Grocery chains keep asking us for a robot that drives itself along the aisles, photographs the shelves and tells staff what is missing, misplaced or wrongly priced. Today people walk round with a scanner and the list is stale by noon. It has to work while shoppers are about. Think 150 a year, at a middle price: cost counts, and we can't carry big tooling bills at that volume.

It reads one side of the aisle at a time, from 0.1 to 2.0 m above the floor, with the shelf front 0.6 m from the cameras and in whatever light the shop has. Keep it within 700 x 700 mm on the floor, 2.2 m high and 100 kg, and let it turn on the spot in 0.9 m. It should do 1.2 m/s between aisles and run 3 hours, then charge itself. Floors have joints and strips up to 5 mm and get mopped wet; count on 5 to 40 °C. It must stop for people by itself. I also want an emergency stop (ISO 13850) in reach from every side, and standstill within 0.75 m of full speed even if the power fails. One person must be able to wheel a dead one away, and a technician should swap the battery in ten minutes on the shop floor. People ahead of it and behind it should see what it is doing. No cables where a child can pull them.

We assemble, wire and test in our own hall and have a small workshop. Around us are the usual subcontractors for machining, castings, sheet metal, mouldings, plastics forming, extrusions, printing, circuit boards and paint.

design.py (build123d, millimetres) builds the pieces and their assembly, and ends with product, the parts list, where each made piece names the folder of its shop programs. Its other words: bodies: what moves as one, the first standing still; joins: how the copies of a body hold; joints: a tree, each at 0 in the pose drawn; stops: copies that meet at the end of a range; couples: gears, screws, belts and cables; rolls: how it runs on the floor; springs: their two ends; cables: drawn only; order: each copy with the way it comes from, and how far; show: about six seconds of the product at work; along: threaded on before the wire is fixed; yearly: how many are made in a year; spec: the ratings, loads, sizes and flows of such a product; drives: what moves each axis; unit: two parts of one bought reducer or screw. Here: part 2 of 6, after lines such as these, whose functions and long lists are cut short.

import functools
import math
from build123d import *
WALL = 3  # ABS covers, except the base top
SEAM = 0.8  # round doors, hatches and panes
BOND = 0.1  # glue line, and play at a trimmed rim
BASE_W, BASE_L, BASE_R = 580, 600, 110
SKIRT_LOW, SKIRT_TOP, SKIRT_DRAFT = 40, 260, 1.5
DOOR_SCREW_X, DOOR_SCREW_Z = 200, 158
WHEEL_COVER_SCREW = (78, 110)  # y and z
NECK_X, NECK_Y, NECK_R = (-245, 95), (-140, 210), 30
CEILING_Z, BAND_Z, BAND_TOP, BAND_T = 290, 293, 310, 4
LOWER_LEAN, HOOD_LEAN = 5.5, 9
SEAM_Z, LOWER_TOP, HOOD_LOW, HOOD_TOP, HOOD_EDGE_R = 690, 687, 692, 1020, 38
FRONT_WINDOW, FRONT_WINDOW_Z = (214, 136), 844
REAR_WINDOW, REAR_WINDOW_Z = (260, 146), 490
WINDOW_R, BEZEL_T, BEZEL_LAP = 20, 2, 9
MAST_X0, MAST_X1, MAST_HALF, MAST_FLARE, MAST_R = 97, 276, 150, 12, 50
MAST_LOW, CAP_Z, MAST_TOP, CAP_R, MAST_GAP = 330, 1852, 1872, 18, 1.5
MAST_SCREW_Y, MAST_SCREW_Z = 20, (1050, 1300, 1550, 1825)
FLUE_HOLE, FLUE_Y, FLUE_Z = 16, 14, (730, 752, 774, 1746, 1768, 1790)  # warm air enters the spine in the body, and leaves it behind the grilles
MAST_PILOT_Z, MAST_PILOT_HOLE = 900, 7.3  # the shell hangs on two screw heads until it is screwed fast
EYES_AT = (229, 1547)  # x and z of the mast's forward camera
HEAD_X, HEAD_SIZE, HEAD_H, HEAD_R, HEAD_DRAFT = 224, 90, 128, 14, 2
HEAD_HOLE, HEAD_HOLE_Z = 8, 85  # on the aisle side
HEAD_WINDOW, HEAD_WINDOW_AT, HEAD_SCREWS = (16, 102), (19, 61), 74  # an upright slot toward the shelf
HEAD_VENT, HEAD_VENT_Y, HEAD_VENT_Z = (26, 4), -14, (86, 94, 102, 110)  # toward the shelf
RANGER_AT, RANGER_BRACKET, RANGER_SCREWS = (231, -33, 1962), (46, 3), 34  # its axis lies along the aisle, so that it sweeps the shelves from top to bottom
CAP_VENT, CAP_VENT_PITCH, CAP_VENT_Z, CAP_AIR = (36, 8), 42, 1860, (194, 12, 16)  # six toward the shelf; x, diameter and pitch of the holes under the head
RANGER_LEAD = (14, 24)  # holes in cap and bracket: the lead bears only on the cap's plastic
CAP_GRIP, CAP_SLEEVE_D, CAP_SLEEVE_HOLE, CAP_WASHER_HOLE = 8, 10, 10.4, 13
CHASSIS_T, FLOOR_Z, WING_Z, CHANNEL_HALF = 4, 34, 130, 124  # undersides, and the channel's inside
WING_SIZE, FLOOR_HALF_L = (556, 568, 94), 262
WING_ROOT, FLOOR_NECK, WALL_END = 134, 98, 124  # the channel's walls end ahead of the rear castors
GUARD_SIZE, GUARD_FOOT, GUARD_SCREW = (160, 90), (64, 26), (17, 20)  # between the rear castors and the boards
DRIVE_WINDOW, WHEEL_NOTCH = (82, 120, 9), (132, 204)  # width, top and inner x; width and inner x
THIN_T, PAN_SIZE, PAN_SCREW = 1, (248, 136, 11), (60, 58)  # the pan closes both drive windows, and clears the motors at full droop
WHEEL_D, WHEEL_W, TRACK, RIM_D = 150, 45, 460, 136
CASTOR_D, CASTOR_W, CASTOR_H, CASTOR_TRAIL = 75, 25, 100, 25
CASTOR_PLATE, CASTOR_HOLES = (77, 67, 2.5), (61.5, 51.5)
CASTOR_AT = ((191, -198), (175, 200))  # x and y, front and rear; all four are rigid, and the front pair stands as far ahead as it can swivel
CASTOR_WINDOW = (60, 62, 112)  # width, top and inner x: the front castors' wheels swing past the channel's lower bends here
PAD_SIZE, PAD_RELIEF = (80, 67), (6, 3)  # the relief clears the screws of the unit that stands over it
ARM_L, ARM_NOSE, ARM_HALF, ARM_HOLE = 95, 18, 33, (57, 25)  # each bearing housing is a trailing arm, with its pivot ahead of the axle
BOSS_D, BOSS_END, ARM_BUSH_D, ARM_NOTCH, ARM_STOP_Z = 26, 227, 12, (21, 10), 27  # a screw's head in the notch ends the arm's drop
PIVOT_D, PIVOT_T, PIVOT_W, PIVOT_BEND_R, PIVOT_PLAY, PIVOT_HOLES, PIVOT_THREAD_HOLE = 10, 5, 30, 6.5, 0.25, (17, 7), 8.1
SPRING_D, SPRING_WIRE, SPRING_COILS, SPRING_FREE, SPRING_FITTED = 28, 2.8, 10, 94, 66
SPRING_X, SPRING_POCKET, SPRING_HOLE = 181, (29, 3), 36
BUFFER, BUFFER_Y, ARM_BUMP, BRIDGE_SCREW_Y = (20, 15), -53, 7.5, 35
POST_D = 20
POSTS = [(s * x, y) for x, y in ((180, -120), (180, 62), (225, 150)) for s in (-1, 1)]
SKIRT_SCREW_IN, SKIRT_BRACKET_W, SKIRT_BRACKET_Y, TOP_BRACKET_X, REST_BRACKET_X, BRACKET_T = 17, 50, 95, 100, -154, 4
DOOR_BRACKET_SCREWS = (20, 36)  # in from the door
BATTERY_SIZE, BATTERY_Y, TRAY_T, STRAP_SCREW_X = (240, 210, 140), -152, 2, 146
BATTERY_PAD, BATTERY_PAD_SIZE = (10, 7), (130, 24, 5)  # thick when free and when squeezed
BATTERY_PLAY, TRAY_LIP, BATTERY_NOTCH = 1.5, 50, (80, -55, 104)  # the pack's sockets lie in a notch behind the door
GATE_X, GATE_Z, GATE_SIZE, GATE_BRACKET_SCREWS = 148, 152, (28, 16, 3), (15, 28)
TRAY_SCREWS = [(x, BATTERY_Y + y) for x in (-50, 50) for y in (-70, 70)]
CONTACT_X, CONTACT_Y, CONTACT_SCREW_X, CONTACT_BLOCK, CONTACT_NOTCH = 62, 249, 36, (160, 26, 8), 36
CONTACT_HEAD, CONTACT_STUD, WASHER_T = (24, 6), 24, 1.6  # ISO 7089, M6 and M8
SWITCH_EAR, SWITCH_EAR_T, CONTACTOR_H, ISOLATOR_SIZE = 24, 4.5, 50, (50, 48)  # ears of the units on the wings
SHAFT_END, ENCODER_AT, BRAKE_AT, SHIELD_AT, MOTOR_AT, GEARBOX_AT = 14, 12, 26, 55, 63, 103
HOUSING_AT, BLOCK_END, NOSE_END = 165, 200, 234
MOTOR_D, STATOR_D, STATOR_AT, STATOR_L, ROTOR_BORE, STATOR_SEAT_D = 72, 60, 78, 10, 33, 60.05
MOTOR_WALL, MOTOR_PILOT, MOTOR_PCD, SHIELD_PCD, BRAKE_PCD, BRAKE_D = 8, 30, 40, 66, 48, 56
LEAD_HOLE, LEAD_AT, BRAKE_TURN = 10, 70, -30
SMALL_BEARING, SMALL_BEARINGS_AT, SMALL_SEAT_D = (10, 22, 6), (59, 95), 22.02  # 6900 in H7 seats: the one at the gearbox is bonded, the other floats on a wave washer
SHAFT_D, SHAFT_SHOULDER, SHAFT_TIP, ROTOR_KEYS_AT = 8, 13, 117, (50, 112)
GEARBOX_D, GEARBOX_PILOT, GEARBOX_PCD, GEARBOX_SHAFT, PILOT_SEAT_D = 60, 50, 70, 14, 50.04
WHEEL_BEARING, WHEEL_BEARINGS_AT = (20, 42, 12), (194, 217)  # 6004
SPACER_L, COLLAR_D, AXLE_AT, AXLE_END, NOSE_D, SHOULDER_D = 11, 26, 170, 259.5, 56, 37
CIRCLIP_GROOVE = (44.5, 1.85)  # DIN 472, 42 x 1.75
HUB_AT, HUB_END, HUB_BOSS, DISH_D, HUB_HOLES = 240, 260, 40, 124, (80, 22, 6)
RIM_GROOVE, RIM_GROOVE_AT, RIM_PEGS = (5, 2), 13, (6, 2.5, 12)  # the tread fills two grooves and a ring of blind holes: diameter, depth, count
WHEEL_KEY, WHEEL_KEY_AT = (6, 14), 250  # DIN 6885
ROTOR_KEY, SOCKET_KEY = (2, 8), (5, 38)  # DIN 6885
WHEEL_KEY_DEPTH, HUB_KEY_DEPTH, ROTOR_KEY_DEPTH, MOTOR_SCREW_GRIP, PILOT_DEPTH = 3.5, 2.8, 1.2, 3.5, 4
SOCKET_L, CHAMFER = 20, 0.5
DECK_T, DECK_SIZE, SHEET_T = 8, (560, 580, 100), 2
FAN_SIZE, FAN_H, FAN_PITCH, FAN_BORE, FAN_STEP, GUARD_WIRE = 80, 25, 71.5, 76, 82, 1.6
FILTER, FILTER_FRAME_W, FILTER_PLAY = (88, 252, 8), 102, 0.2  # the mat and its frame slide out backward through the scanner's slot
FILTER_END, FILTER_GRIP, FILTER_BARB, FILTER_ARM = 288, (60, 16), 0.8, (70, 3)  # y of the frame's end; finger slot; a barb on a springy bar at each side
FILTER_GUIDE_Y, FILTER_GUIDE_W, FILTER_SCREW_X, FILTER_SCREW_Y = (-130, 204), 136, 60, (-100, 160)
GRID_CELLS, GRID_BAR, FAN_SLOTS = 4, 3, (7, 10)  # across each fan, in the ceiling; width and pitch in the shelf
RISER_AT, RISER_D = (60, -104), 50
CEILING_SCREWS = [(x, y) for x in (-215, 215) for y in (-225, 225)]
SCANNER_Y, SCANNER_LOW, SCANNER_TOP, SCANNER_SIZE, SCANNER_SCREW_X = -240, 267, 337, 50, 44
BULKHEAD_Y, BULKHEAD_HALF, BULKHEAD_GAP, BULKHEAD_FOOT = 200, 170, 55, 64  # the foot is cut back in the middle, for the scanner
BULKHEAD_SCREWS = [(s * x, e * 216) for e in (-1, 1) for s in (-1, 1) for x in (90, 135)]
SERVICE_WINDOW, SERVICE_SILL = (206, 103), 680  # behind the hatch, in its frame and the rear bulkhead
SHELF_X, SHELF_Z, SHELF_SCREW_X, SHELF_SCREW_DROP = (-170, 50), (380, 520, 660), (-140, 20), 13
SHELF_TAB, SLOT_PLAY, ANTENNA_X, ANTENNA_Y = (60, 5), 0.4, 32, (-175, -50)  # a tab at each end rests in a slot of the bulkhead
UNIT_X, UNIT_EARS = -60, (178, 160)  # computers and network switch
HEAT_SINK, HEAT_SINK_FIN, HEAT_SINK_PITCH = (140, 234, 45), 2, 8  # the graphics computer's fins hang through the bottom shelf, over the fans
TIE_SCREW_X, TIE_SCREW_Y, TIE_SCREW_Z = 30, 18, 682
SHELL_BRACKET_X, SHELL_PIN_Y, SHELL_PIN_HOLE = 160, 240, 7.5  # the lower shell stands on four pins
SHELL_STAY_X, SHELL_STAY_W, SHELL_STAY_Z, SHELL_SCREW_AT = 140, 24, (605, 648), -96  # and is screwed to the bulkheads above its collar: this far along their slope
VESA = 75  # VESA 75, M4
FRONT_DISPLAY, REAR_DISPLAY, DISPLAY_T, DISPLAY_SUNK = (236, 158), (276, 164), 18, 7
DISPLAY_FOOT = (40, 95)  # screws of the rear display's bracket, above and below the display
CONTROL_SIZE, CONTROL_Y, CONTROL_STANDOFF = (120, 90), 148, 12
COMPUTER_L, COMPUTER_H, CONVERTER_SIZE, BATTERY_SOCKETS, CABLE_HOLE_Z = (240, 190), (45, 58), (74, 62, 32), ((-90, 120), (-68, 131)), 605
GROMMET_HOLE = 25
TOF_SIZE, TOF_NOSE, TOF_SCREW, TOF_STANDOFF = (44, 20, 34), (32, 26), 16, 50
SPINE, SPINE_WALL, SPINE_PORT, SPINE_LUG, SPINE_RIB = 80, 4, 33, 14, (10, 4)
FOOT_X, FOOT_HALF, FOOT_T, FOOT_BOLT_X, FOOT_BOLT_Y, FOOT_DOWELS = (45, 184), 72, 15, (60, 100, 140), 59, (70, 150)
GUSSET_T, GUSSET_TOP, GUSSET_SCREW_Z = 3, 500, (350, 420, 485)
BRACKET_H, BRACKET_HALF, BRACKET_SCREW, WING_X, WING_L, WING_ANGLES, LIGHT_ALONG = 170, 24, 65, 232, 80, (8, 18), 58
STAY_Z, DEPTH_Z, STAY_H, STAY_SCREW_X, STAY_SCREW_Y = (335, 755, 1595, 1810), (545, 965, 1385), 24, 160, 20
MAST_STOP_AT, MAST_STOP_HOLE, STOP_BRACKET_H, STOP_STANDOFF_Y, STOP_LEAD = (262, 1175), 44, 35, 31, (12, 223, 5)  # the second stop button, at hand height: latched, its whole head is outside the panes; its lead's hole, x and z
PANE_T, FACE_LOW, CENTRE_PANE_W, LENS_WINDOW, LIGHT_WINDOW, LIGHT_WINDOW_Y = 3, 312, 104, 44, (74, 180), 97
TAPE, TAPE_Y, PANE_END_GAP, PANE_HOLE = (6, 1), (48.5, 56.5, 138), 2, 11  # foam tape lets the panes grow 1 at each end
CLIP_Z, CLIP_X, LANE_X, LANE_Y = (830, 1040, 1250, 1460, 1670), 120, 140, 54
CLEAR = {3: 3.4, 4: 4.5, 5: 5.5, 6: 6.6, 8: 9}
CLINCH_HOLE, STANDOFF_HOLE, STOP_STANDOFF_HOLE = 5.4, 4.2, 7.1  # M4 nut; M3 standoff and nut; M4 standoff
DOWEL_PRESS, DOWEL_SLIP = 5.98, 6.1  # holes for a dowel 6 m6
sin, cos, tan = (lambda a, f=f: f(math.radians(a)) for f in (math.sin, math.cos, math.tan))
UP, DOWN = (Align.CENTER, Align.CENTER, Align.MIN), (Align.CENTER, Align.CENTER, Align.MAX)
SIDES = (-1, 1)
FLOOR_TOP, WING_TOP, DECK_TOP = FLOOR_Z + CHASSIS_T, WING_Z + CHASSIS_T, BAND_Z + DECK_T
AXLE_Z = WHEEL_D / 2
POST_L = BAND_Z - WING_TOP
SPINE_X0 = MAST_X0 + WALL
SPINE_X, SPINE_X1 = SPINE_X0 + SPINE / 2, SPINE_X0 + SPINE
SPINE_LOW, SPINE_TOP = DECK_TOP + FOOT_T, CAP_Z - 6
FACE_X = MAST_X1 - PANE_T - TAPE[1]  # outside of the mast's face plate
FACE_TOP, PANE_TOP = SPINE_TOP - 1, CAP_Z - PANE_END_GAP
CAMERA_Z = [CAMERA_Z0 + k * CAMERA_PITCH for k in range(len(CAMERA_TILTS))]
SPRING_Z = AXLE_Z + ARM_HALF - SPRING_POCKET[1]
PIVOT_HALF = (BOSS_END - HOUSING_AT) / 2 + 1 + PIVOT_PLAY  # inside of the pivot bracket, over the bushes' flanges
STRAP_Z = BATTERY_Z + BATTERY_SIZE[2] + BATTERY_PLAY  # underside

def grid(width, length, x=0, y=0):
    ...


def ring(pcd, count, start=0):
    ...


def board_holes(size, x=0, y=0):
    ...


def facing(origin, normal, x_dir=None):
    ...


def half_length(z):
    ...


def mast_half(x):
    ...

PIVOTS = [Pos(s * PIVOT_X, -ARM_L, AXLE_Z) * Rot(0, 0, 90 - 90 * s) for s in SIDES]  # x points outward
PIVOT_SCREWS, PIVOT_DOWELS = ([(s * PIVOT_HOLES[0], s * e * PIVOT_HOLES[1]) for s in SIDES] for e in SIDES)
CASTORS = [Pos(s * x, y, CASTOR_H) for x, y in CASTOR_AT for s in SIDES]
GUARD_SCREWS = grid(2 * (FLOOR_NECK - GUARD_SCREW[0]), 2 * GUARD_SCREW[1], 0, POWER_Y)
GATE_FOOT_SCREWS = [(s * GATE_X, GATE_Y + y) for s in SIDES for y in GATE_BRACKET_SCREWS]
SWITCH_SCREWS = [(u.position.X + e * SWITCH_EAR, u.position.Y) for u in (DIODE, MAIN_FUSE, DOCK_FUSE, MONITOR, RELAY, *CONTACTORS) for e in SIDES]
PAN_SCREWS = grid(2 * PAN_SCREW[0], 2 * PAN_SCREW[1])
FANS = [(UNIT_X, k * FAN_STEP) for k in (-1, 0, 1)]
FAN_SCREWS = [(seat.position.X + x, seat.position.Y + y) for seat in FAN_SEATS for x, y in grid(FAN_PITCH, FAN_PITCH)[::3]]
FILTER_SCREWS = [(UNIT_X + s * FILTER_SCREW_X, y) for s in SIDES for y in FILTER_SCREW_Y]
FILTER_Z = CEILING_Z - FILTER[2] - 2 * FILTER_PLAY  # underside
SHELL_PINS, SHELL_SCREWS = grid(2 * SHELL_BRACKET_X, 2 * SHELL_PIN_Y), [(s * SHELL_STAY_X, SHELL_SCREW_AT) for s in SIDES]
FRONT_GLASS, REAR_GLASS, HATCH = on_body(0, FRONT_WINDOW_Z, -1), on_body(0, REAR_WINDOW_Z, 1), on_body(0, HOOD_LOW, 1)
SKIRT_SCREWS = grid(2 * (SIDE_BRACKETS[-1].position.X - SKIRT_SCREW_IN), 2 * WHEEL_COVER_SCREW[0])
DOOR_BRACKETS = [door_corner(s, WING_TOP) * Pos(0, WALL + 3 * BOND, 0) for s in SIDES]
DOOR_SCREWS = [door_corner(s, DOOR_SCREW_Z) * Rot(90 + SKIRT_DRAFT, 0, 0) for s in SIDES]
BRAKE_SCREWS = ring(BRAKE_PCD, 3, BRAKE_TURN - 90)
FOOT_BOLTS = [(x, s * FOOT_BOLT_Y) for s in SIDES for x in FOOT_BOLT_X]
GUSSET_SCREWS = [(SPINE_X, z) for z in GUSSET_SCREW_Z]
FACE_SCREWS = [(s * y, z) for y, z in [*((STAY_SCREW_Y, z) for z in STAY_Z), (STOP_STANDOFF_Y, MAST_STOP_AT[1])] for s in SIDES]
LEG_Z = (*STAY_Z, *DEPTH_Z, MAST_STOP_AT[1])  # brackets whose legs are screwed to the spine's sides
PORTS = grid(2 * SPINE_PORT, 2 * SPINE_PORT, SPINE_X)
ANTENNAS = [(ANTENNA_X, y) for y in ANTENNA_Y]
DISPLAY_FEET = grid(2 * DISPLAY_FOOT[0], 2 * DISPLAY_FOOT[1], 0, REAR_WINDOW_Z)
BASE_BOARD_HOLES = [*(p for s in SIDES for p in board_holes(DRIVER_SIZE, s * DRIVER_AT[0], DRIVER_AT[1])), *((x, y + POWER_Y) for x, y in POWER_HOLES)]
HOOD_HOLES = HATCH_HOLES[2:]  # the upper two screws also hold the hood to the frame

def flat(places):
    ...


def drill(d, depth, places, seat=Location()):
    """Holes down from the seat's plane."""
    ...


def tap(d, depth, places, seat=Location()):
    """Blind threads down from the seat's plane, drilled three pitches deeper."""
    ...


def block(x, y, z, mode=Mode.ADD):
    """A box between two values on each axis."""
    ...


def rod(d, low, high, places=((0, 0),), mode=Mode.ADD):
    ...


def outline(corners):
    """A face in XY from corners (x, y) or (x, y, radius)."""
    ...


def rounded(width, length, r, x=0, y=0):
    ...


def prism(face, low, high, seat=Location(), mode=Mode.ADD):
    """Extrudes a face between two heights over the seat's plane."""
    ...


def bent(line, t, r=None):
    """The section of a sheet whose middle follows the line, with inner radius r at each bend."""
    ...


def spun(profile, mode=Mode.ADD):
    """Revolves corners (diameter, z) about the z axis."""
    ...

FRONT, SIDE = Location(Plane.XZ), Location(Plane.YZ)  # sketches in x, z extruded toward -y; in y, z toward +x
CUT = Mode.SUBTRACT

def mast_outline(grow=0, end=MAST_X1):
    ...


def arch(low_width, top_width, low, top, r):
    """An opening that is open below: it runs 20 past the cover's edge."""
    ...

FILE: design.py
def make_mast_cap():
    rib, step = SPINE_X + SPINE_PORT, MAST_TOP - 10
    with BuildPart() as cap:
        prism(mast_outline(), CAP_Z, MAST_TOP)
        fillet([e for e in cap.edges().group_by(Axis.Z)[-1] if e.center().X < MAST_X1 - 1], CAP_R)
        prism(mast_outline(-WALL - 0.3, FACE_X - 1), SPINE_TOP, CAP_Z)
        prism(mast_outline(-2 * WALL, FACE_X - WALL - 1), SPINE_TOP, step, mode=CUT)
        prism(mast_outline(-CAP_R + 4, FACE_X - WALL - 1), SPINE_TOP, MAST_TOP - WALL, mode=CUT)
        block((rib - 1.5, rib + 1.5), (10 - mast_half(rib), mast_half(rib) - 10), (CAP_Z, MAST_TOP - WALL))
        rod(11, SPINE_TOP, step, PORTS[:2])  # feet on the spine
        rod(CAP_WASHER_HOLE + 5, SPINE_TOP, MAST_TOP - WALL, PORTS[2:])
        rod(CAP_WASHER_HOLE, SPINE_TOP + CAP_GRIP, MAST_TOP, PORTS[2:], CUT)
        rod(CAP_SLEEVE_HOLE, SPINE_TOP, MAST_TOP, PORTS[2:], CUT)
        rod(CLEAR[3], MAST_TOP - WALL, MAST_TOP, grid(HEAD_SCREWS, HEAD_SCREWS, HEAD_X) + grid(RANGER_SCREWS, RANGER_SCREWS, RANGER_AT[0]), CUT)
        rod(RANGER_LEAD[0], MAST_TOP - WALL, MAST_TOP, [(RANGER_AT[0], 0)], CUT)
        rod(CAP_AIR[1], MAST_TOP - WALL, MAST_TOP, [(CAP_AIR[0], k * CAP_AIR[2]) for k in (-1, 0, 1)], CUT)
        for k in range(6):
            prism(rounded(*CAP_VENT, 3, (k - 2.5) * CAP_VENT_PITCH, CAP_VENT_Z), FACE_X - 2 * WALL, MAST_X1, SIDE, CUT)
    return cap.part


def make_head():
    bosses = grid(HEAD_SCREWS, HEAD_SCREWS)
    with BuildPart() as hollow:
        extrude(rounded(HEAD_SIZE - 2 * WALL, HEAD_SIZE - 2 * WALL, HEAD_R - WALL), amount=HEAD_H - WALL, dir=(0, 0, 1), taper=HEAD_DRAFT)
        for x, y in grid(HEAD_SCREWS + 10, HEAD_SCREWS + 10):
            prism(rounded(20, 20, 5, x, y), 0, 20, mode=CUT)  # leaves a boss in each corner
    with BuildPart() as head:
        extrude(rounded(HEAD_SIZE, HEAD_SIZE, HEAD_R), amount=HEAD_H, dir=(0, 0, 1), taper=HEAD_DRAFT)
        fillet(head.edges().group_by(Axis.Z)[-1], 6)
        add(hollow.part, mode=CUT)
        rod(2.3, 0, 12, bosses, CUT)
        prism(rounded(*HEAD_WINDOW, 6, *HEAD_WINDOW_AT), 0, HEAD_SIZE, SIDE, CUT)
        for z in HEAD_VENT_Z:
            prism(rounded(*HEAD_VENT, 1.5, HEAD_VENT_Y, z), 0, HEAD_SIZE, SIDE, CUT)
        drill(HEAD_HOLE, HEAD_SIZE, [(0, HEAD_HOLE_Z)], SIDE)
    return head.part


def make_head_pane():
    with BuildPart() as pane:
        prism(rounded(HEAD_WINDOW[0] + 8, HEAD_WINDOW[1] + 8, 6), -BEZEL_T, 0)
    return pane.part


def make_ranger_bracket():
    (x, y, z), (width, t) = RANGER_AT, RANGER_BRACKET
    with BuildPart() as bracket:
        prism(bent([(RANGER_SCREWS / 2 + 7, MAST_TOP + t / 2), (y - t / 2, MAST_TOP + t / 2), (y - t / 2, z + width / 2)], t), x - width / 2, x + width / 2, SIDE)
        rod(3, MAST_TOP, MAST_TOP + t, grid(RANGER_SCREWS, RANGER_SCREWS, x), CUT)
        rod(RANGER_LEAD[1], MAST_TOP, MAST_TOP + t, [(x, 0)], CUT)
        drill(CLEAR[3], t, [(x + s * 17, z + s * 17) for s in SIDES], FRONT * Pos(0, 0, t - y))
    return bracket.part


def make_centre_pane():
    with BuildPart() as pane:
        block((-CENTRE_PANE_W / 2, CENTRE_PANE_W / 2), (FACE_LOW, PANE_TOP), (0, PANE_T))
        rod(PANE_HOLE, 0, PANE_T, FACE_SCREWS, CUT)
        rod(MAST_STOP_HOLE, 0, PANE_T, [(0, MAST_STOP_AT[1])], CUT)
    return pane.part


def make_light_pane():
    with BuildPart() as pane:
        block((CENTRE_PANE_W / 2 + SEAM, MAST_HALF), ((FACE_LOW - PANE_TOP) / 2, (PANE_TOP - FACE_LOW) / 2), (0, PANE_T))
    return pane.part


def make_pane_tape():
    with BuildPart() as tape:
        block((-TAPE[0] / 2, TAPE[0] / 2), (FACE_LOW, FACE_TOP), (0, TAPE[1]))
    return tape.part


# ---------------------------------------------------------------- chassis
def make_chassis():
    half, wall, floor, wing = WING_SIZE[0] / 2, CHANNEL_HALF + CHASSIS_T / 2, FLOOR_Z + CHASSIS_T / 2, WING_Z + CHASSIS_T / 2
    top, low, every = Pos(0, 0, WING_TOP), Pos(0, 0, FLOOR_TOP), (0, WING_TOP + 1)
    width, lintel, tie = DRIVE_WINDOW
    (swing, swing_top, swing_x), castor_y = CASTOR_WINDOW, CASTOR_AT[0][1]
    with BuildPart() as chassis:
        prism(bent([(-half - 1, wing), (-wall, wing), (-wall, floor), (wall, floor), (wall, wing), (half + 1, wing)], CHASSIS_T), -BASE_L / 2, BASE_L / 2, FRONT)
        prism(rounded(*WING_SIZE), *every, mode=Mode.INTERSECT)
        for s, pivot in zip(SIDES, PIVOTS):
            block((-WING_ROOT, WING_ROOT), (s * FLOOR_HALF_L, s * BASE_L), every, CUT)
            block((s * FLOOR_NECK, s * WING_ROOT), (WALL_END, BASE_L), every, CUT)
            block((s * tie, s * WING_ROOT), (-width / 2, width / 2), (0, lintel), CUT)
            block((s * swing_x, s * WING_ROOT), (castor_y - swing / 2, castor_y + swing / 2), (0, swing_top), CUT)
            prism(rounded(200, WHEEL_NOTCH[0], 10, s * (WHEEL_NOTCH[1] + 100)), *every, mode=CUT)
            prism(rounded(CONTACT_NOTCH, 2 * CONTACT_NOTCH, 10, s * CONTACT_X, CONTACT_Y + CONTACT_NOTCH / 2), *every, mode=CUT)
            drill(CLEAR[6], CHASSIS_T, PIVOT_SCREWS, pivot * Pos(0, 0, WING_TOP - AXLE_Z))
            drill(DOWEL_SLIP, CHASSIS_T, PIVOT_DOWELS, pivot * Pos(0, 0, WING_TOP - AXLE_Z))
            drill(SPRING_HOLE, CHASSIS_T, [(s * SPRING_X, 0)], top)
            drill(6, CHASSIS_T, [(s * SPRING_X, BUFFER_Y)], top)
            drill(4, CHASSIS_T, [(s * STRAP_SCREW_X, BATTERY_Y)] + [(s * SPRING_X, e * BRIDGE_SCREW_Y) for e in SIDES], top)
            drill(4, CHASSIS_T, [(s * CONTACT_SCREW_X, CONTACT_Y)], low)
            drill(CLEAR[3], CHASSIS_T, [(s * TOF_SCREW, CONTACT_Y)], low)
        drill(CLEAR[6], CHASSIS_T, [p for x, y in flat(CASTORS) for p in grid(*CASTOR_HOLES, x, y)], top)
        drill(CLEAR[8], CHASSIS_T, POSTS, top)
        drill(4, CHASSIS_T, SKIRT_SCREWS + SWITCH_SCREWS + GATE_FOOT_SCREWS, top)
        drill(4, CHASSIS_T, flat(b * Pos(0, y, 0) for b in DOOR_BRACKETS for y in DOOR_BRACKET_SCREWS), top)
        drill(4, CHASSIS_T, TRAY_SCREWS + GUARD_SCREWS + PAN_SCREWS, low)
        drill(STANDOFF_HOLE, CHASSIS_T, BASE_BOARD_HOLES, low)
    return chassis.part


def make_belly_pan():
    """Keeps the floor's wet from motors, brakes, encoders and boards, and drains at its ends. Drawn upside down."""
    width, length, depth = PAN_SIZE
    with BuildPart() as pan:
        prism(hat(DRIVE_WINDOW[0] / 2, length / 2, depth, THIN_T), -width / 2, width / 2, SIDE)
        rod(CLEAR[4], 0, THIN_T, PAN_SCREWS, CUT)
    return pan.part


def make_splash_guard():
    """Carries the channel's wall on past the boards; its outside is x = 0."""
    (length, height), (foot, reach), t = GUARD_SIZE, GUARD_FOOT, SHEET_T
    with BuildPart() as guard:
        prism(bent([(-reach, t / 2), (-t / 2, t / 2), (-t / 2, height)], t), -foot / 2, foot / 2, FRONT)
        block((-t, 0), (-length / 2, length / 2), (3 * t, height))
        for e in SIDES:
            block((-t, 0), (e * (foot / 2 + t), e * length / 2), (0.5, height))
        rod(CLEAR[4], 0, t, [(-GUARD_SCREW[0], e * GUARD_SCREW[1]) for e in SIDES], CUT)
    return guard.part


def make_castor_pad():
    """Tapped from both faces: for the castor below, and the chassis above."""
    height = WING_Z - CASTOR_H
    with BuildPart() as pad:
        Box(*PAD_SIZE, height, align=UP)
        rod(6, 0, height, grid(*CASTOR_HOLES), CUT)
        drill(*PAD_RELIEF, [(s * SWITCH_EAR, 0) for s in SIDES], Pos(0, 0, height))
    return pad.part


def make_pivot_bracket():
    """A fork under the wing, about the arm's pivot. The shoulder screw seats on its inner leg, which also carries the stop screw."""
    leg, top, r = PIVOT_HALF + PIVOT_T / 2, WING_Z - AXLE_Z, PIVOT_W / 2
    inner, outer = SIDE * Pos(0, 0, -PIVOT_HALF), SIDE * Pos(0, 0, PIVOT_HALF + PIVOT_T)
    with BuildPart() as bracket:
        prism(bent([(-leg, -r), (-leg, top - PIVOT_T / 2), (leg, top - PIVOT_T / 2), (leg, -r)], PIVOT_T, PIVOT_BEND_R), -r, r, FRONT)
        prism(outline([(-r, top), (-r, -r, r - 1), (r, -r, r - 1), (r, top)]), -2 * leg, 2 * leg, SIDE, Mode.INTERSECT)
        drill(PIVOT_THREAD_HOLE, PIVOT_T, [(0, 0)], inner)
        drill(8, PIVOT_T, [(0, ARM_STOP_Z)], inner)
        drill(PIVOT_D, PIVOT_T, [(0, 0)], outer)
        drill(11, PIVOT_T, [(0, ARM_STOP_Z)], outer)  # for the stop screw's key
        rod(6, top - PIVOT_T, top, PIVOT_SCREWS, CUT)
        rod(DOWEL_PRESS, top - PIVOT_T, top, PIVOT_DOWELS, CUT)
    return bracket.part


def make_spring():
    with BuildPart() as spring:
        rod(SPRING_D, 0, SPRING_FITTED)
        rod(SPRING_D - 2 * SPRING_WIRE, 0, SPRING_FITTED, mode=CUT)
    return spring.part


def hat(half, foot, height, t):
    """The section of a top hat: half its inside width, half its width over the feet, its inside height."""
    leg, top = half + t / 2, height + t / 2
    return bent([(-foot, t / 2), (-leg, t / 2), (-leg, top), (leg, top), (leg, t / 2), (foot, t / 2)], t)


def make_spring_bridge():
    height = SPRING_Z + SPRING_FITTED - WING_TOP
    with BuildPart() as bridge:
        prism(hat(SPRING_D / 2 + 5, BRIDGE_SCREW_Y + 9, height, 3), -SPRING_D / 2 - 2, SPRING_D / 2 + 2, SIDE)
        rod(CLEAR[4], 0, 3, [(0, e * BRIDGE_SCREW_Y) for e in SIDES], CUT)
        rod(6, height, height + 3, mode=CUT)
    return bridge.part


def make_post():
    with BuildPart() as post:
        spun([(0, 0), (POST_D - 2 * CHAMFER, 0), (POST_D, CHAMFER), (POST_D, POST_L - CHAMFER), (POST_D - 2 * CHAMFER, POST_L), (0, POST_L)])
        tap(8, 19, [(0, 0)], Pos(0, 0, POST_L))
        tap(8, 19, [(0, 0)], Rot(180, 0, 0))
    return post.part


def make_skirt_bracket():
    """Bonded inside the skirt, which lies at x = 0; its top is z = 0."""
    mid, drop = -BRACKET_T / 2, WHEEL_COVER_SCREW[1] - WING_Z
    leg, aside = lambda z: (z * tan(SKIRT_DRAFT) + mid, z), SKIRT_BRACKET_Y - WHEEL_COVER_SCREW[0]
    with BuildPart() as bracket:
        prism(bent([(-SKIRT_SCREW_IN - 9, mid), leg(mid), leg(-32)], BRACKET_T), -SKIRT_BRACKET_W / 2, SKIRT_BRACKET_W / 2, FRONT)
        drill(4, BRACKET_T, [(-SKIRT_SCREW_IN, 0)])  # for the base top
        drill(CLEAR[4], BRACKET_T, [(-SKIRT_SCREW_IN, s * aside) for s in SIDES])  # to the chassis
        seat = facing((drop * tan(SKIRT_DRAFT) + WALL + BOND, 0, drop), (cos(SKIRT_DRAFT), 0, -sin(SKIRT_DRAFT)), (0, 1, 0))
        drill(4, 10, [(s * aside, 0) for s in SIDES], seat)  # for the wheel cover
    return bracket.part


def make_door_bracket():
    mid, rise = BRACKET_T / 2, DOOR_SCREW_Z - WING_TOP
    leg = lambda z: (mid - z * tan(SKIRT_DRAFT), z)
    with BuildPart() as bracket:
        prism(bent([(DOOR_BRACKET_SCREWS[1] + 8, mid), leg(mid), leg(rise + 8)], BRACKET_T), -7, 7, SIDE)
        rod(CLEAR[4], 0, BRACKET_T, [(0, y) for y in DOOR_BRACKET_SCREWS], CUT)
        drill(4, 10, [(0, 0)], DOOR_BRACKETS[1].inverse() * DOOR_SCREWS[1])
    return bracket.part


def make_battery_tray():
    """Open toward the door, so that the pack slides out."""
    lip = BATTERY_SIZE[1] / 2 + TRAY_T / 2
    with BuildPart() as tray:
        prism(bent([(-lip, TRAY_T / 2), (lip, TRAY_T / 2), (lip, TRAY_LIP)], TRAY_T), 5 - BATTERY_SIZE[0] / 2, BATTERY_SIZE[0] / 2 - 5, SIDE)
        rod(CLEAR[4], 0, TRAY_T, [(x, y - BATTERY_Y) for x, y in TRAY_SCREWS], CUT)
        rod(CLEAR[6], 0, TRAY_T, [(x, y - BATTERY_Y) for x, y in PAN_SCREWS if y < 0], CUT)  # clear the tips of the pan's screws
    return tray.part


def make_battery_gate():
    """An angle across the pack's front, screwed from the door. Its inside is y = 0."""
    height, lip, t = GATE_SIZE
    with BuildPart() as gate:
        prism(bent([(-lip, (t - height) / 2), (-t / 2, (t - height) / 2), (-t / 2, height / 2)], t), -GATE_X - 9, GATE_X + 9, SIDE)
        drill(CLEAR[4], t, [(s * GATE_X, 0) for s in SIDES], FRONT * Pos(0, 0, t))
    return gate.part


def make_gate_bracket():
    mid, rise = BRACKET_T / 2, GATE_Z - WING_TOP
    with BuildPart() as bracket:
        prism(bent([(GATE_BRACKET_SCREWS[1] + 8, mid), (mid, mid), (mid, rise + 8)], BRACKET_T), -7, 7, SIDE)
        rod(CLEAR[4], 0, BRACKET_T, [(0, y) for y in GATE_BRACKET_SCREWS], CUT)
        drill(4, BRACKET_T, [(0, rise)], FRONT)
    return bracket.part


def make_battery_strap():
    """A fixed hoop, under which the pack slides."""
    with BuildPart() as strap:
        prism(hat(CHANNEL_HALF + 4, STRAP_SCREW_X + 8, STRAP_Z - WING_TOP, TRAY_T), -20, 20, FRONT)
        rod(CLEAR[4], 0, TRAY_T, [(s * STRAP_SCREW_X, 0) for s in SIDES], CUT)
    return strap.part


def make_battery_pad():
    """Drawn free; the gate squeezes it by 30%, and it presses the pack against the tray's lip."""
    with BuildPart() as pad:
        prism(rounded(*BATTERY_PAD_SIZE), -BATTERY_PAD[0], 0)
    return pad.part


def make_contact_block():
    length, width, t = CONTACT_BLOCK
    with BuildPart() as insulator:
        prism(rounded(length, width, 8), -t, 0)
        for d, x in ((CLEAR[6], CONTACT_X), (CLEAR[4], CONTACT_SCREW_X), (CLEAR[8], TOF_SCREW)):
            drill(d, t, [(s * x, 0) for s in SIDES])
    return insulator.part


def contact_profile():
    d, t = CONTACT_HEAD
    return [(0, -t), (d - 3, -t), (d, -1.5), (d, 0), (6, 0), (6, CONTACT_STUD - 0.7), (4.6, CONTACT_STUD), (0, CONTACT_STUD)]


def make_charging_contact():
    with BuildPart() as contact:
        spun(contact_profile())
    return contact.part


# ---------------------------------------------------------------- wheel drive; z runs out along the axle, y is up
def housing_outline():
    """The arm, with its pivot toward -x. It is the same above and below, and is turned over for the left side."""
    (width, r), floor = ARM_NOTCH, BOSS_D / 2 + 0.5
    upper = [(ARM_HALF, ARM_HALF, 8), (width / 2 - ARM_L, ARM_HALF, 2), (width / 2 - ARM_L, floor, r), (-width / 2 - ARM_L, floor, r), (-width / 2 - ARM_L, ARM_HALF, 2), (-ARM_L - ARM_NOSE, ARM_HALF, 3)]
    return outline(upper + [(x, -y, radius) for x, y, radius in upper[::-1]])


def make_bearing_housing():
    c, seat, pilot, step, floor = CHAMFER, WHEEL_BEARING[1], PILOT_SEAT_D, HOUSING_AT + PILOT_DEPTH, WHEEL_BEARINGS_AT[1] + WHEEL_BEARING[2]
    with BuildPart() as housing:
        prism(housing_outline(), HOUSING_AT, BLOCK_END)
        rod(NOSE_D, BLOCK_END, NOSE_END)
        rod(BOSS_D, BLOCK_END, BOSS_END, [(-ARM_L, 0)])
        spun([(0, HOUSING_AT), (pilot + 2 * c, HOUSING_AT), (pilot, HOUSING_AT + c), (pilot, step), (seat + 2 * c, step), (seat, step + c), (seat, floor), (SHOULDER_D, floor), (SHOULDER_D, NOSE_END), (0, NOSE_END)], CUT)
        rod(CIRCLIP_GROOVE[0], WHEEL_BEARINGS_AT[0] - CIRCLIP_GROOVE[1], WHEEL_BEARINGS_AT[0], mode=CUT)
        rod(CLEAR[5], HOUSING_AT, BLOCK_END, ring(GEARBOX_PCD, 4, 45), CUT)
        rod(ARM_BUSH_D, HOUSING_AT, BOSS_END, [(-ARM_L, 0)], CUT)
        rod(ARM_HOLE[1], HOUSING_AT, BLOCK_END, [(-ARM_HOLE[0], 0)], CUT)
        for e in SIDES:
            drill(*SPRING_POCKET, [(0, 0)], facing((0, e * ARM_HALF, SPRING_X), (0, e, 0)))
    return housing.part


def axle_profile():
    d, c, shoulder, seat = WHEEL_BEARING[0], CHAMFER, WHEEL_BEARINGS_AT[0], WHEEL_BEARINGS_AT[1] + WHEEL_BEARING[2]
    return [(COLLAR_D - 2 * c, AXLE_AT), (COLLAR_D, AXLE_AT + c), (COLLAR_D, shoulder), (d + 0.01, shoulder), (d + 0.01, seat), (d - 0.03, seat + 1), (d - 0.03, AXLE_END - 1), (d - 1.2, AXLE_END)]


def key_slot(key, at, depth_to):
    """A keyway with round ends on the +y side, its floor at depth_to from the axis."""
    with BuildSketch(Plane((0, depth_to, at), (0, 0, 1), (0, 1, 0))) as slot:
        SlotOverall(key[1], key[0])
    extrude(slot.sketch, amount=10, mode=CUT)


def axle_socket():
    return [(GEARBOX_SHAFT + 1, AXLE_AT), (GEARBOX_SHAFT + 0.03, AXLE_AT + CHAMFER), (GEARBOX_SHAFT + 0.03, AXLE_AT + SOCKET_L)]


def make_axle():
    with BuildPart() as axle:
        spun([(0, AXLE_AT), *axle_profile(), (0, AXLE_END)])
        spun([(0, AXLE_AT), *axle_socket(), (0, AXLE_AT + SOCKET_L)], CUT)
        key_slot(SOCKET_KEY, AXLE_AT, 5)  # open to the end, for the gearbox's key
        key_slot(WHEEL_KEY, WHEEL_KEY_AT, WHEEL_BEARING[0] / 2 - WHEEL_KEY_DEPTH)
        tap(8, 16, [(0, 0)], Pos(0, 0, AXLE_END))
    return axle.part


def sleeve_profile(outer, bore, length):
    c = 0.3
    return [(bore + 2 * c, 0), (outer - 2 * c, 0), (outer, c), (outer, length - c), (outer - 2 * c, length), (bore + 2 * c, length), (bore, length - c), (bore, c)]


INNER_SPACER, OUTER_SPACER = (COLLAR_D, WHEEL_BEARING[0] + 0.1, SPACER_L), (WHEEL_BEARING[1] - 0.1, SHOULDER_D, SPACER_L)


def make_inner_spacer():
    with BuildPart() as spacer:
        spun(sleeve_profile(*INNER_SPACER))
    return spacer.part


def make_outer_spacer():
    with BuildPart() as spacer:
        spun(sleeve_profile(*OUTER_SPACER))
    return spacer.part


RIM = ((TRACK - WHEEL_W) / 2, (TRACK + WHEEL_W) / 2)
RIM_GROOVES = [(TRACK - RIM_GROOVE[0]) / 2 + s * RIM_GROOVE_AT for s in SIDES]  # their inner flanks
PEG_SEATS = [facing((x, y, TRACK / 2), (x, y, 0)) for x, y in ring(RIM_D, RIM_PEGS[2], 180 / RIM_PEGS[2])]


def make_wheel_hub():
    bore, c = WHEEL_BEARING[0], CHAMFER
    (pcd, hole, count), (peg, deep, _) = HUB_HOLES, RIM_PEGS
    with BuildPart() as hub:
        spun([(DISH_D + 2 * c, RIM[0]), (RIM_D, RIM[0]), (RIM_D, RIM[1]), (HUB_BOSS, RIM[1]), (HUB_BOSS, HUB_END - c), (HUB_BOSS - 2 * c, HUB_END), (bore, HUB_END), (bore, HUB_AT + c), (bore + 2 * c, HUB_AT), (DISH_D, HUB_AT), (DISH_D, RIM[0] + c)])
        block((-WHEEL_KEY[0] / 2, WHEEL_KEY[0] / 2), (0, bore / 2 + HUB_KEY_DEPTH), (HUB_AT, HUB_END), CUT)
        rod(hole, HUB_AT, HUB_END, ring(pcd, count), CUT)
        for low in RIM_GROOVES:
            high, root = low + RIM_GROOVE[0], RIM_D - 2 * RIM_GROOVE[1]
            spun([(root, low), (WHEEL_D, low), (WHEEL_D, high), (root, high)], CUT)
        with Locations(*PEG_SEATS), Locations((0, 0, -deep)):
            Cylinder(peg / 2, deep + 1, align=UP, mode=CUT)
            Cone(0, peg / 2, peg / 2 / tan(59), align=DOWN, mode=CUT)
    return hub.part


def make_tread():
    """Its two ribs hold it on the rim sideways, and its pegs carry the torque."""
    with BuildPart() as tread:
        spun([(DISH_D + 2, RIM[0]), (WHEEL_D, RIM[0], 5), (WHEEL_D, RIM[1], 5), (DISH_D + 2, RIM[1])])
        add(make_wheel_hub(), mode=CUT)
    return tread.part

def motor_housing_profiles():
    """Outside and inside, each from the open end toward the gearbox."""
    c, wall, stop = CHAMFER, GEARBOX_AT - MOTOR_WALL, STATOR_AT + STATOR_L
    seat, floor = SMALL_SEAT_D, SMALL_BEARINGS_AT[1] + SMALL_BEARING[2]
    outside = [(MOTOR_D - 2 * c, MOTOR_AT), (MOTOR_D, MOTOR_AT + c), (MOTOR_D, GEARBOX_AT - c), (MOTOR_D - 2 * c, GEARBOX_AT), (MOTOR_PILOT - 0.04, GEARBOX_AT), (MOTOR_PILOT - 0.04, GEARBOX_AT + 2 - c), (MOTOR_PILOT - 1, GEARBOX_AT + 2)]
    inside = [(STATOR_SEAT_D + 2 * c, MOTOR_AT), (STATOR_SEAT_D, MOTOR_AT + c), (STATOR_SEAT_D, stop), (STATOR_D - 2.4, stop), (STATOR_D - 2.4, wall), (seat + 2 * c, wall), (seat, wall + c), (seat, floor), (SMALL_BEARING[1] - 4, floor), (SMALL_BEARING[1] - 4, GEARBOX_AT + 2)]
    return outside, inside


def make_motor_housing():
    outside, inside = motor_housing_profiles()
    screws = ring(MOTOR_PCD, 4, 45)
    with BuildPart() as housing:
        spun(outside + inside[::-1])
        rod(CLEAR[4], GEARBOX_AT - MOTOR_WALL, GEARBOX_AT, screws, CUT)
        rod(8, GEARBOX_AT - MOTOR_WALL, GEARBOX_AT - MOTOR_SCREW_GRIP, screws, CUT)
        tap(3, 9, ring(SHIELD_PCD, 4, 45), Pos(0, 0, MOTOR_AT) * Rot(180, 0, 0))
        drill(LEAD_HOLE, 10, [(0, 0)], facing((0, MOTOR_D / 2 + 1, LEAD_AT), (0, 1, 0)))
    return housing.part


def shield_profiles():
    c, seat, floor, end = CHAMFER, SMALL_SEAT_D, SMALL_BEARINGS_AT[0] - WAVE_WASHER_HIGH, MOTOR_AT + 2
    outside = [(MOTOR_D - 2 * c, SHIELD_AT), (MOTOR_D, SHIELD_AT + c), (MOTOR_D, MOTOR_AT), (STATOR_D, MOTOR_AT), (STATOR_D, end - c), (STATOR_D - 2 * c, end)]
    inside = [(SMALL_BEARING[1] - 4, SHIELD_AT), (SMALL_BEARING[1] - 4, floor), (seat, floor), (seat, end - c), (seat + 2 * c, end)]
    return outside, inside


def make_end_shield():
    """Its outer face is the brake's friction face, and is left bare."""
    outside, inside = shield_profiles()
    with BuildPart() as shield:
        spun(outside + inside[::-1])
        rod(CLEAR[3], SHIELD_AT, MOTOR_AT, ring(SHIELD_PCD, 4, 45), CUT)
        rod(3, SHIELD_AT, MOTOR_AT + 2, BRAKE_SCREWS, CUT)
    return shield.part


def rotor_shaft_profile():
    (rear, front), (journal, _, width), c = SMALL_BEARINGS_AT, SMALL_BEARING, CHAMFER
    d, seat, low, high = SHAFT_D - 0.02, ROTOR_BORE - 0.04, STATOR_AT - 2, STATOR_AT + STATOR_L + 2
    journal += 0.01
    return [(d - 2 * c, SHAFT_END), (d, SHAFT_END + c), (d, rear - c), (journal - 2 * c, rear - c), (journal, rear), (journal, rear + width), (SHAFT_SHOULDER, rear + width), (SHAFT_SHOULDER, low),
            (seat - 2 * c, low), (seat, low + c), (seat, high), (ROTOR_BORE + 3, high), (ROTOR_BORE + 3, high + 2), (SHAFT_SHOULDER, high + 2), (SHAFT_SHOULDER, front), (journal, front),
            (journal, front + width), (journal - 2 * c, front + width + c), (d, front + width + c), (d, SHAFT_TIP - c), (d - 2 * c, SHAFT_TIP)]


def make_rotor_shaft():
    with BuildPart() as shaft:
        spun([(0, SHAFT_END), *rotor_shaft_profile(), (0, SHAFT_TIP)])
        for at in ROTOR_KEYS_AT:
            key_slot(ROTOR_KEY, at, SHAFT_D / 2 - ROTOR_KEY_DEPTH)
    return shaft.part


# ---------------------------------------------------------------- deck and frame
def make_deck():
    with BuildPart() as deck:
        prism(rounded(*DECK_SIZE), 0, DECK_T)
        prism(rounded(SCANNER_SIZE + 4, SCANNER_SIZE + 4, 4, 0, SCANNER_Y), 0, DECK_T, mode=CUT)
        rod(RISER_D, 0, DECK_T, [RISER_AT], CUT)
        rod(FAN_BORE, 0, DECK_T, FANS, CUT)
        rod(CLEAR[8], 0, DECK_T, POSTS, CUT)
        rod(8, 0, DECK_T, FOOT_BOLTS, CUT)
        rod(DOWEL_PRESS, 0, DECK_T, [(x, 0) for x in FOOT_DOWELS] + SHELL_PINS, CUT)
        rod(5, 0, DECK_T, BULKHEAD_SCREWS, CUT)
        rod(4, 0, DECK_T, FAN_SCREWS[:-2] + FILTER_SCREWS + CEILING_SCREWS + [(s * SCANNER_SCREW_X, SCANNER_Y) for s in SIDES], CUT)
    return deck.part


def make_fan_filter():
    with BuildPart() as mat:
        prism(rounded(*FILTER[:2], 5), 0, FILTER[2])
    return mat.part


def make_filter_frame():
    """Its nose stops at the neck's front wall, and its barbs click in behind the rear wall."""
    half, nose, catch, t, (arm, bar) = FILTER_FRAME_W / 2, NECK_Y[0] + WALL + FILTER_PLAY, NECK_Y[1] - WALL, FILTER[2], FILTER_ARM
    side = [(half - 3, nose), (half, nose + 6), (half, catch - 8), (half + FILTER_BARB, catch - 4), (half + FILTER_BARB, catch - 2), (half, catch + FILTER_PLAY), (half, FILTER_END, 12)]
    with BuildPart() as frame:
        prism(outline(side + [(-x, *rest) for x, *rest in side[::-1]]), 0, t)
        add(make_fan_filter(), mode=CUT)
        prism(rounded(*FILTER_GRIP, 6, 0, FILTER_END - FILTER_GRIP[1]), 0, t, mode=CUT)
        for s in SIDES:
            prism(rounded(2 * bar, arm, bar - 1, s * (half - 2 * bar), catch - 3), 0, t, mode=CUT)
    return frame.part


def make_filter_guide():
    """A channel under the ceiling, with a window for each fan. Drawn upside down."""
    height = CEILING_Z - FILTER_Z
    with BuildPart() as guide:
        prism(hat(FILTER_FRAME_W / 2 + FILTER_BARB + THIN_T, FILTER_GUIDE_W / 2, height, THIN_T), -FILTER_GUIDE_Y[1], -FILTER_GUIDE_Y[0], FRONT)
        for _, y in FANS:
            prism(rounded(FILTER[0] - 4, FAN_BORE, 5, 0, y), height, height + THIN_T, mode=CUT)
        rod(CLEAR[4], 0, THIN_T, [(x - UNIT_X, y) for x, y in FILTER_SCREWS], CUT)
    return guide.part


def make_scanner_bracket():
    height = SCANNER_TOP - DECK_TOP
    with BuildPart() as bracket:
        prism(hat(SCANNER_SIZE / 2 + 4, SCANNER_SCREW_X + 8, height, SHEET_T), -SCANNER_SIZE / 2, SCANNER_SIZE / 2, FRONT)
        rod(CLEAR[4], 0, SHEET_T, [(s * SCANNER_SCREW_X, 0) for s in SIDES], CUT)
        rod(CLEAR[3], height, height + SHEET_T, [(s * 17, s * 17) for s in SIDES], CUT)
        rod(16, height, height + SHEET_T, mode=CUT)
    return bracket.part


UPRIGHT, LEANING = FRONT * Pos(0, 0, BULKHEAD_Y + SHEET_T), FRONT_GLASS * Pos(0, 0, -BULKHEAD_GAP)  # outsides of a bulkhead that is drawn at the front


def bulkhead(reach, hand):
    """Its top leans with the hood, and ends at reach from the front window's middle. The hand is -1 if it is turned round to the rear."""
    y, half, foot = -BULKHEAD_Y - SHEET_T / 2, BULKHEAD_HALF - SHEET_T / 2, DECK_TOP + SHEET_T / 2
    top = (LEANING * Pos(0, reach, -SHEET_T / 2)).position
    knee = top.Z - (top.Y - y) / tan(HOOD_LEAN)
    with BuildPart() as plate:
        prism(bent([(y - 24, foot), (y, foot), (y, knee), (top.Y, top.Z)], SHEET_T), 6 - BULKHEAD_HALF, BULKHEAD_HALF - 6, SIDE)
        prism(bent([(-half, y - 18), (-half, y), (half, y), (half, y - 18)], SHEET_T), DECK_TOP + 30, SEAM_Z)
        block((-BULKHEAD_FOOT, BULKHEAD_FOOT), (y - 25, -BULKHEAD_Y), (DECK_TOP, DECK_TOP + 3 * SHEET_T), CUT)
        for x, z in grid(200, 140, 0, 510):
            prism(rounded(80, 76, 12, x, z), -SHEET_T, 0, UPRIGHT, CUT)
        for z in SHELF_Z:
            block([hand * sum(SHELF_X) / 2 + s * (SHELF_TAB[0] + SLOT_PLAY) / 2 for s in SIDES], (y - SHEET_T, -BULKHEAD_Y), (z - SHEET_T - SLOT_PLAY / 2, z + SLOT_PLAY / 2), CUT)
        drill(CLEAR[4], SHEET_T, [(hand * x, z - SHELF_SCREW_DROP) for x in SHELF_SCREW_X for z in SHELF_Z], UPRIGHT)
        rod(CLEAR[5], DECK_TOP, DECK_TOP + SHEET_T, BULKHEAD_SCREWS[:4], CUT)
        drill(CLINCH_HOLE, SHEET_T, SHELL_SCREWS, LEANING)
    return plate.part


def make_bulkhead():
    """The front one, which carries the display."""
    with BuildPart() as plate:
        add(bulkhead(60, 1))
        drill(GROMMET_HOLE, SHEET_T, [(0, CABLE_HOLE_Z)], UPRIGHT)
        drill(CLEAR[4], SHEET_T, grid(VESA, VESA), LEANING)
        drill(GROMMET_HOLE, SHEET_T, [(0, 0)], LEANING)
    return plate.part


def make_rear_bulkhead():
    """Open behind the hatch, between two ears that carry the hood's standoffs."""
    standoffs = [(x, y - (FRONT_WINDOW_Z - HOOD_LOW) / cos(HOOD_LEAN)) for x, y in HOOD_HOLES]
    with BuildPart() as plate:
        add(bulkhead(standoffs[0][1] + 12, -1))
        prism(arch(SERVICE_WINDOW[0], SERVICE_WINDOW[0], HOOD_TOP, SERVICE_SILL, 12), 0, BASE_L, FRONT, CUT)
        drill(GROMMET_HOLE, SHEET_T, [(0, REAR_WINDOW_Z - 10)], UPRIGHT)
        drill(CLINCH_HOLE, SHEET_T, DISPLAY_FEET, UPRIGHT)
        drill(CLEAR[4], SHEET_T, standoffs, LEANING)
    return plate.part


def shelf_tray():
    (x0, x1), t = SHELF_X, SHEET_T
    y, mid, root, tip = BULKHEAD_Y - t / 2, -t / 2, BULKHEAD_Y - 3 * t, BULKHEAD_Y + SHELF_TAB[1]
    a, b = ((x0 + x1 + s * SHELF_TAB[0]) / 2 for s in SIDES)
    with BuildPart() as shelf:
        prism(bent([(-y, -22), (-y, mid), (y, mid), (y, -22)], t), x0 + 3 * t, x1 - 3 * t, SIDE)
        prism(bent([(x0 - mid, -15), (x0 - mid, mid), (x1 + mid, mid), (x1 + mid, -15)], t), -root, root, FRONT)
        for e in SIDES:
            block((a - t, b + t), (e * root, e * BULKHEAD_Y), (-22, 0), CUT)
            prism(outline([(a, e * root), (b, e * root), (b, e * (tip - t)), (b - t, e * tip), (a + t, e * tip), (a, e * (tip - t))]), -t, 0)
        drill(CLINCH_HOLE, 2 * BULKHEAD_Y, [(x, -SHELF_SCREW_DROP) for x in SHELF_SCREW_X], FRONT * Pos(0, 0, BULKHEAD_Y))
        drill(CLINCH_HOLE, t, grid(*UNIT_EARS, UNIT_X))
    return shelf.part


def make_bottom_shelf():
    """With the computer lifted out, its window lays the three fans and their screws open."""
    with BuildPart() as shelf:
        add(shelf_tray())
        prism(rounded(HEAT_SINK[0] + 4, HEAT_SINK[1] + 4, 2, UNIT_X), -SHEET_T, 0, mode=CUT)
    return shelf.part


def make_shelf():
    slot, pitch = FAN_SLOTS
    with BuildPart() as shelf:
        add(shelf_tray())
        drill(CLINCH_HOLE, SHEET_T, BRICK_HOLES + FAN_SCREWS[-2:] + [(TIE_SCREW_X, s * TIE_SCREW_Y) for s in SIDES])
        for x in range(-3 * pitch, 4 * pitch, pitch):  # a finger guard under the fan
            prism(rounded(slot, round(math.sqrt(FAN_BORE ** 2 - (2 * abs(x) + slot) ** 2)), 2, UNIT_X + x), -SHEET_T, 0, mode=CUT)
        drill(STANDOFF_HOLE, SHEET_T, board_holes(CONTROL_SIZE, UNIT_X, CONTROL_Y))
        drill(6.5, SHEET_T, ANTENNAS)
    return shelf.part


def make_spine_tie():
    low, x = SHELF_Z[-1], SPINE_X0 - 1.5
    with BuildPart() as tie:
        prism(bent([(TIE_SCREW_X - 10, low + 1.5), (x, low + 1.5), (x, TIE_SCREW_Z + 10)], 3), -30, 30, FRONT)
        rod(CLEAR[4], low, low + 3, [(TIE_SCREW_X, s * TIE_SCREW_Y) for s in SIDES], CUT)
        drill(CLEAR[4], 3, [(s * TIE_SCREW_Y, TIE_SCREW_Z) for s in SIDES], SIDE * Pos(0, 0, SPINE_X0))
    return tie.part


def display_foot_line():
    """The middle of the rear display's bracket, in y and z."""
    y, seat = BULKHEAD_Y + 1.5 * SHEET_T, REAR_GLASS * Pos(0, 0, -DISPLAY_SUNK - DISPLAY_T - SHEET_T / 2)
    (low, high), foot = [(seat * Pos(0, e * 53, 0)).position for e in SIDES], DISPLAY_FOOT[1] + 8
    return [(y, REAR_WINDOW_Z - foot), (y, low.Z), (low.Y, low.Z), (high.Y, high.Z), (y, high.Z), (y, REAR_WINDOW_Z + foot)]


def make_display_bracket():
    with BuildPart() as bracket:
        prism(bent(display_foot_line(), SHEET_T), -52, 52, SIDE)
        seat = REAR_GLASS * Pos(0, 0, -DISPLAY_SUNK - DISPLAY_T)
        drill(CLEAR[4], SHEET_T, grid(VESA, VESA), seat)
        drill(30, SHEET_T, [(0, 0)], seat)
        drill(CLEAR[4], SHEET_T, DISPLAY_FEET, FRONT * Pos(0, 0, -BULKHEAD_Y - SHEET_T))
    return bracket.part


def on_shell(z):
    """The middle of a 3 mm leg that is bonded inside the lower shell's front, in y and z."""
    return (WALL + BOND + 1.5) / cos(LOWER_LEAN) - half_length(z), z


def make_shell_bracket():
    """Bonded inside the lower shell's front or rear; it stands on the deck, over a pin."""
    with BuildPart() as bracket:
        prism(bent([(12 - SHELL_PIN_Y, DECK_TOP + 1.5), on_shell(DECK_TOP + 1.5), on_shell(DECK_TOP + 60)], 3), -15, 15, SIDE)
        rod(SHELL_PIN_HOLE, DECK_TOP, DECK_TOP + 3, [(0, -SHELL_PIN_Y)], CUT)
    return bracket.part


def make_shell_stay():
    """Bonded inside the lower shell below its collar; it rises to the bulkhead, where its screw is in plain view once the hood is off."""
    tab = [(LEANING * Pos(0, SHELL_SCREW_AT + along, 1.5)).position for along in (-18, 10)]
    with BuildPart() as stay:
        prism(bent([*map(on_shell, SHELL_STAY_Z), *((p.Y, p.Z) for p in tab)], 3), -SHELL_STAY_W / 2, SHELL_STAY_W / 2, SIDE)
        drill(CLEAR[4], 3, [(0, SHELL_SCREW_AT)], LEANING * Pos(0, 0, 3))
    return stay.part


# ---------------------------------------------------------------- mast
def spine_section():
    """Corners of the extrusion's outside and of its hollow; a screw port lies in each corner lug, and a rib behind each gusset."""
    half, inner, lug = SPINE / 2, SPINE / 2 - SPINE_WALL, SPINE / 2 - SPINE_LUG
    rib, crest = SPINE_RIB[0] / 2, inner - SPINE_RIB[1]
    mirrored = lambda corners: [(s * x, s * y) for s in (1, -1) for x, y in corners + [(-x, y) for x, y in corners[::-1]]]
    hollow = [(inner, lug - 2), (inner - 2, lug), (lug + 3, lug), (lug, lug + 3), (lug, inner - 2), (lug - 2, inner), (rib + 1, inner), (rib, crest)]
    return mirrored([(half, half - 1), (half - 1, half)]), mirrored(hollow)


def spine_holes():
    """Thread, depth, seat and places of the holes in the spine's walls."""
    inboard, face = facing((SPINE_X0, 0, 0), (-1, 0, 0), (0, -1, 0)), facing((SPINE_X1, 0, 0), (1, 0, 0), (0, 1, 0))
    holes = [(4, SPINE_WALL, inboard, [(s * y, z) for y, z in [(TIE_SCREW_Y, TIE_SCREW_Z), *((MAST_SCREW_Y, z) for z in (MAST_PILOT_Z, *MAST_SCREW_Z))] for s in SIDES]),
             (4, SPINE_WALL, face, [(0, z + e * BRACKET_SCREW) for z in CAMERA_Z for e in SIDES])]
    for s in SIDES:
        seat = facing((0, s * SPINE / 2, 0), (0, s, 0), (-s, 0, 0))
        small = [(STAY_SCREW_X, z + e * 6) for z in LEG_Z for e in SIDES] + [(CLIP_X, z) for z in CLIP_Z] + [(STAY_SCREW_X, EYES_AT[1] + e * 15) for e in SIDES if s < 0]
        holes += [(4, SPINE_WALL, seat, [(-s * x, z) for x, z in small]), (5, SPINE_WALL + SPINE_RIB[1], seat, [(-s * x, z) for x, z in GUSSET_SCREWS])]
    return holes


def make_spine():
    outside, hollow = spine_section()
    with BuildPart() as spine:
        prism(outline(outside), SPINE_LOW, SPINE_TOP, Pos(SPINE_X, 0, 0))
        prism(outline(hollow), SPINE_LOW, SPINE_TOP, Pos(SPINE_X, 0, 0), CUT)
        rod(5, SPINE_LOW, SPINE_TOP, PORTS, CUT)
        rod(6, SPINE_LOW, SPINE_LOW + 20, PORTS, CUT)
        rod(6, SPINE_TOP - 20, SPINE_TOP, PORTS[2:], CUT)
        drill(FLUE_HOLE, SPINE_WALL, [(s * FLUE_Y, z) for z in FLUE_Z for s in SIDES], SIDE * Pos(0, 0, SPINE_X0 + SPINE_WALL))
        for d, depth, seat, places in spine_holes():
            drill(d, depth, places, seat)
    return spine.part


def foot_outline():
    (x0, x1), neck = FOOT_X, SPINE / 2 + 4
    return outline([(x0, -FOOT_HALF, 8), (154, -FOOT_HALF, 8), (170, -neck, 8), (x1, -neck, 4), (x1, neck, 4), (170, neck, 8), (154, FOOT_HALF, 8), (x0, FOOT_HALF, 8)])


def make_mast_foot():
    with BuildPart() as foot:
        prism(foot_outline(), 0, FOOT_T)
        rod(CLEAR[8], 0, FOOT_T, FOOT_BOLTS, CUT)
        rod(DOWEL_SLIP, 0, FOOT_T, [(x, 0) for x in FOOT_DOWELS], CUT)
        rod(CLEAR[6], 0, FOOT_T, PORTS, CUT)
        rod(11, 0, 7, PORTS, CUT)
    return foot.part


def gusset(side):
    y, z, x0, x1 = side * (SPINE + GUSSET_T) / 2, SPINE_LOW + GUSSET_T / 2, FOOT_X[0], STAY_SCREW_X - 10
    with BuildPart() as plate:
        prism(bent([(y, GUSSET_TOP), (y, z), (side * FOOT_HALF, z)], GUSSET_T), x0, x1, SIDE)
        prism(outline([(x0, SPINE_LOW + 24), (SPINE_X0 + 15, GUSSET_TOP), (x0, GUSSET_TOP)]), -FOOT_HALF, FOOT_HALF, FRONT, CUT)
        drill(CLEAR[5], 2 * FOOT_HALF, GUSSET_SCREWS, FRONT * Pos(0, 0, FOOT_HALF))
        rod(CLEAR[8], SPINE_LOW, SPINE_LOW + GUSSET_T, [(x, side * FOOT_BOLT_Y) for x in FOOT_BOLT_X], CUT)
    return plate.part


def make_front_gusset():
    return gusset(-1)


def make_rear_gusset():
    return gusset(1)
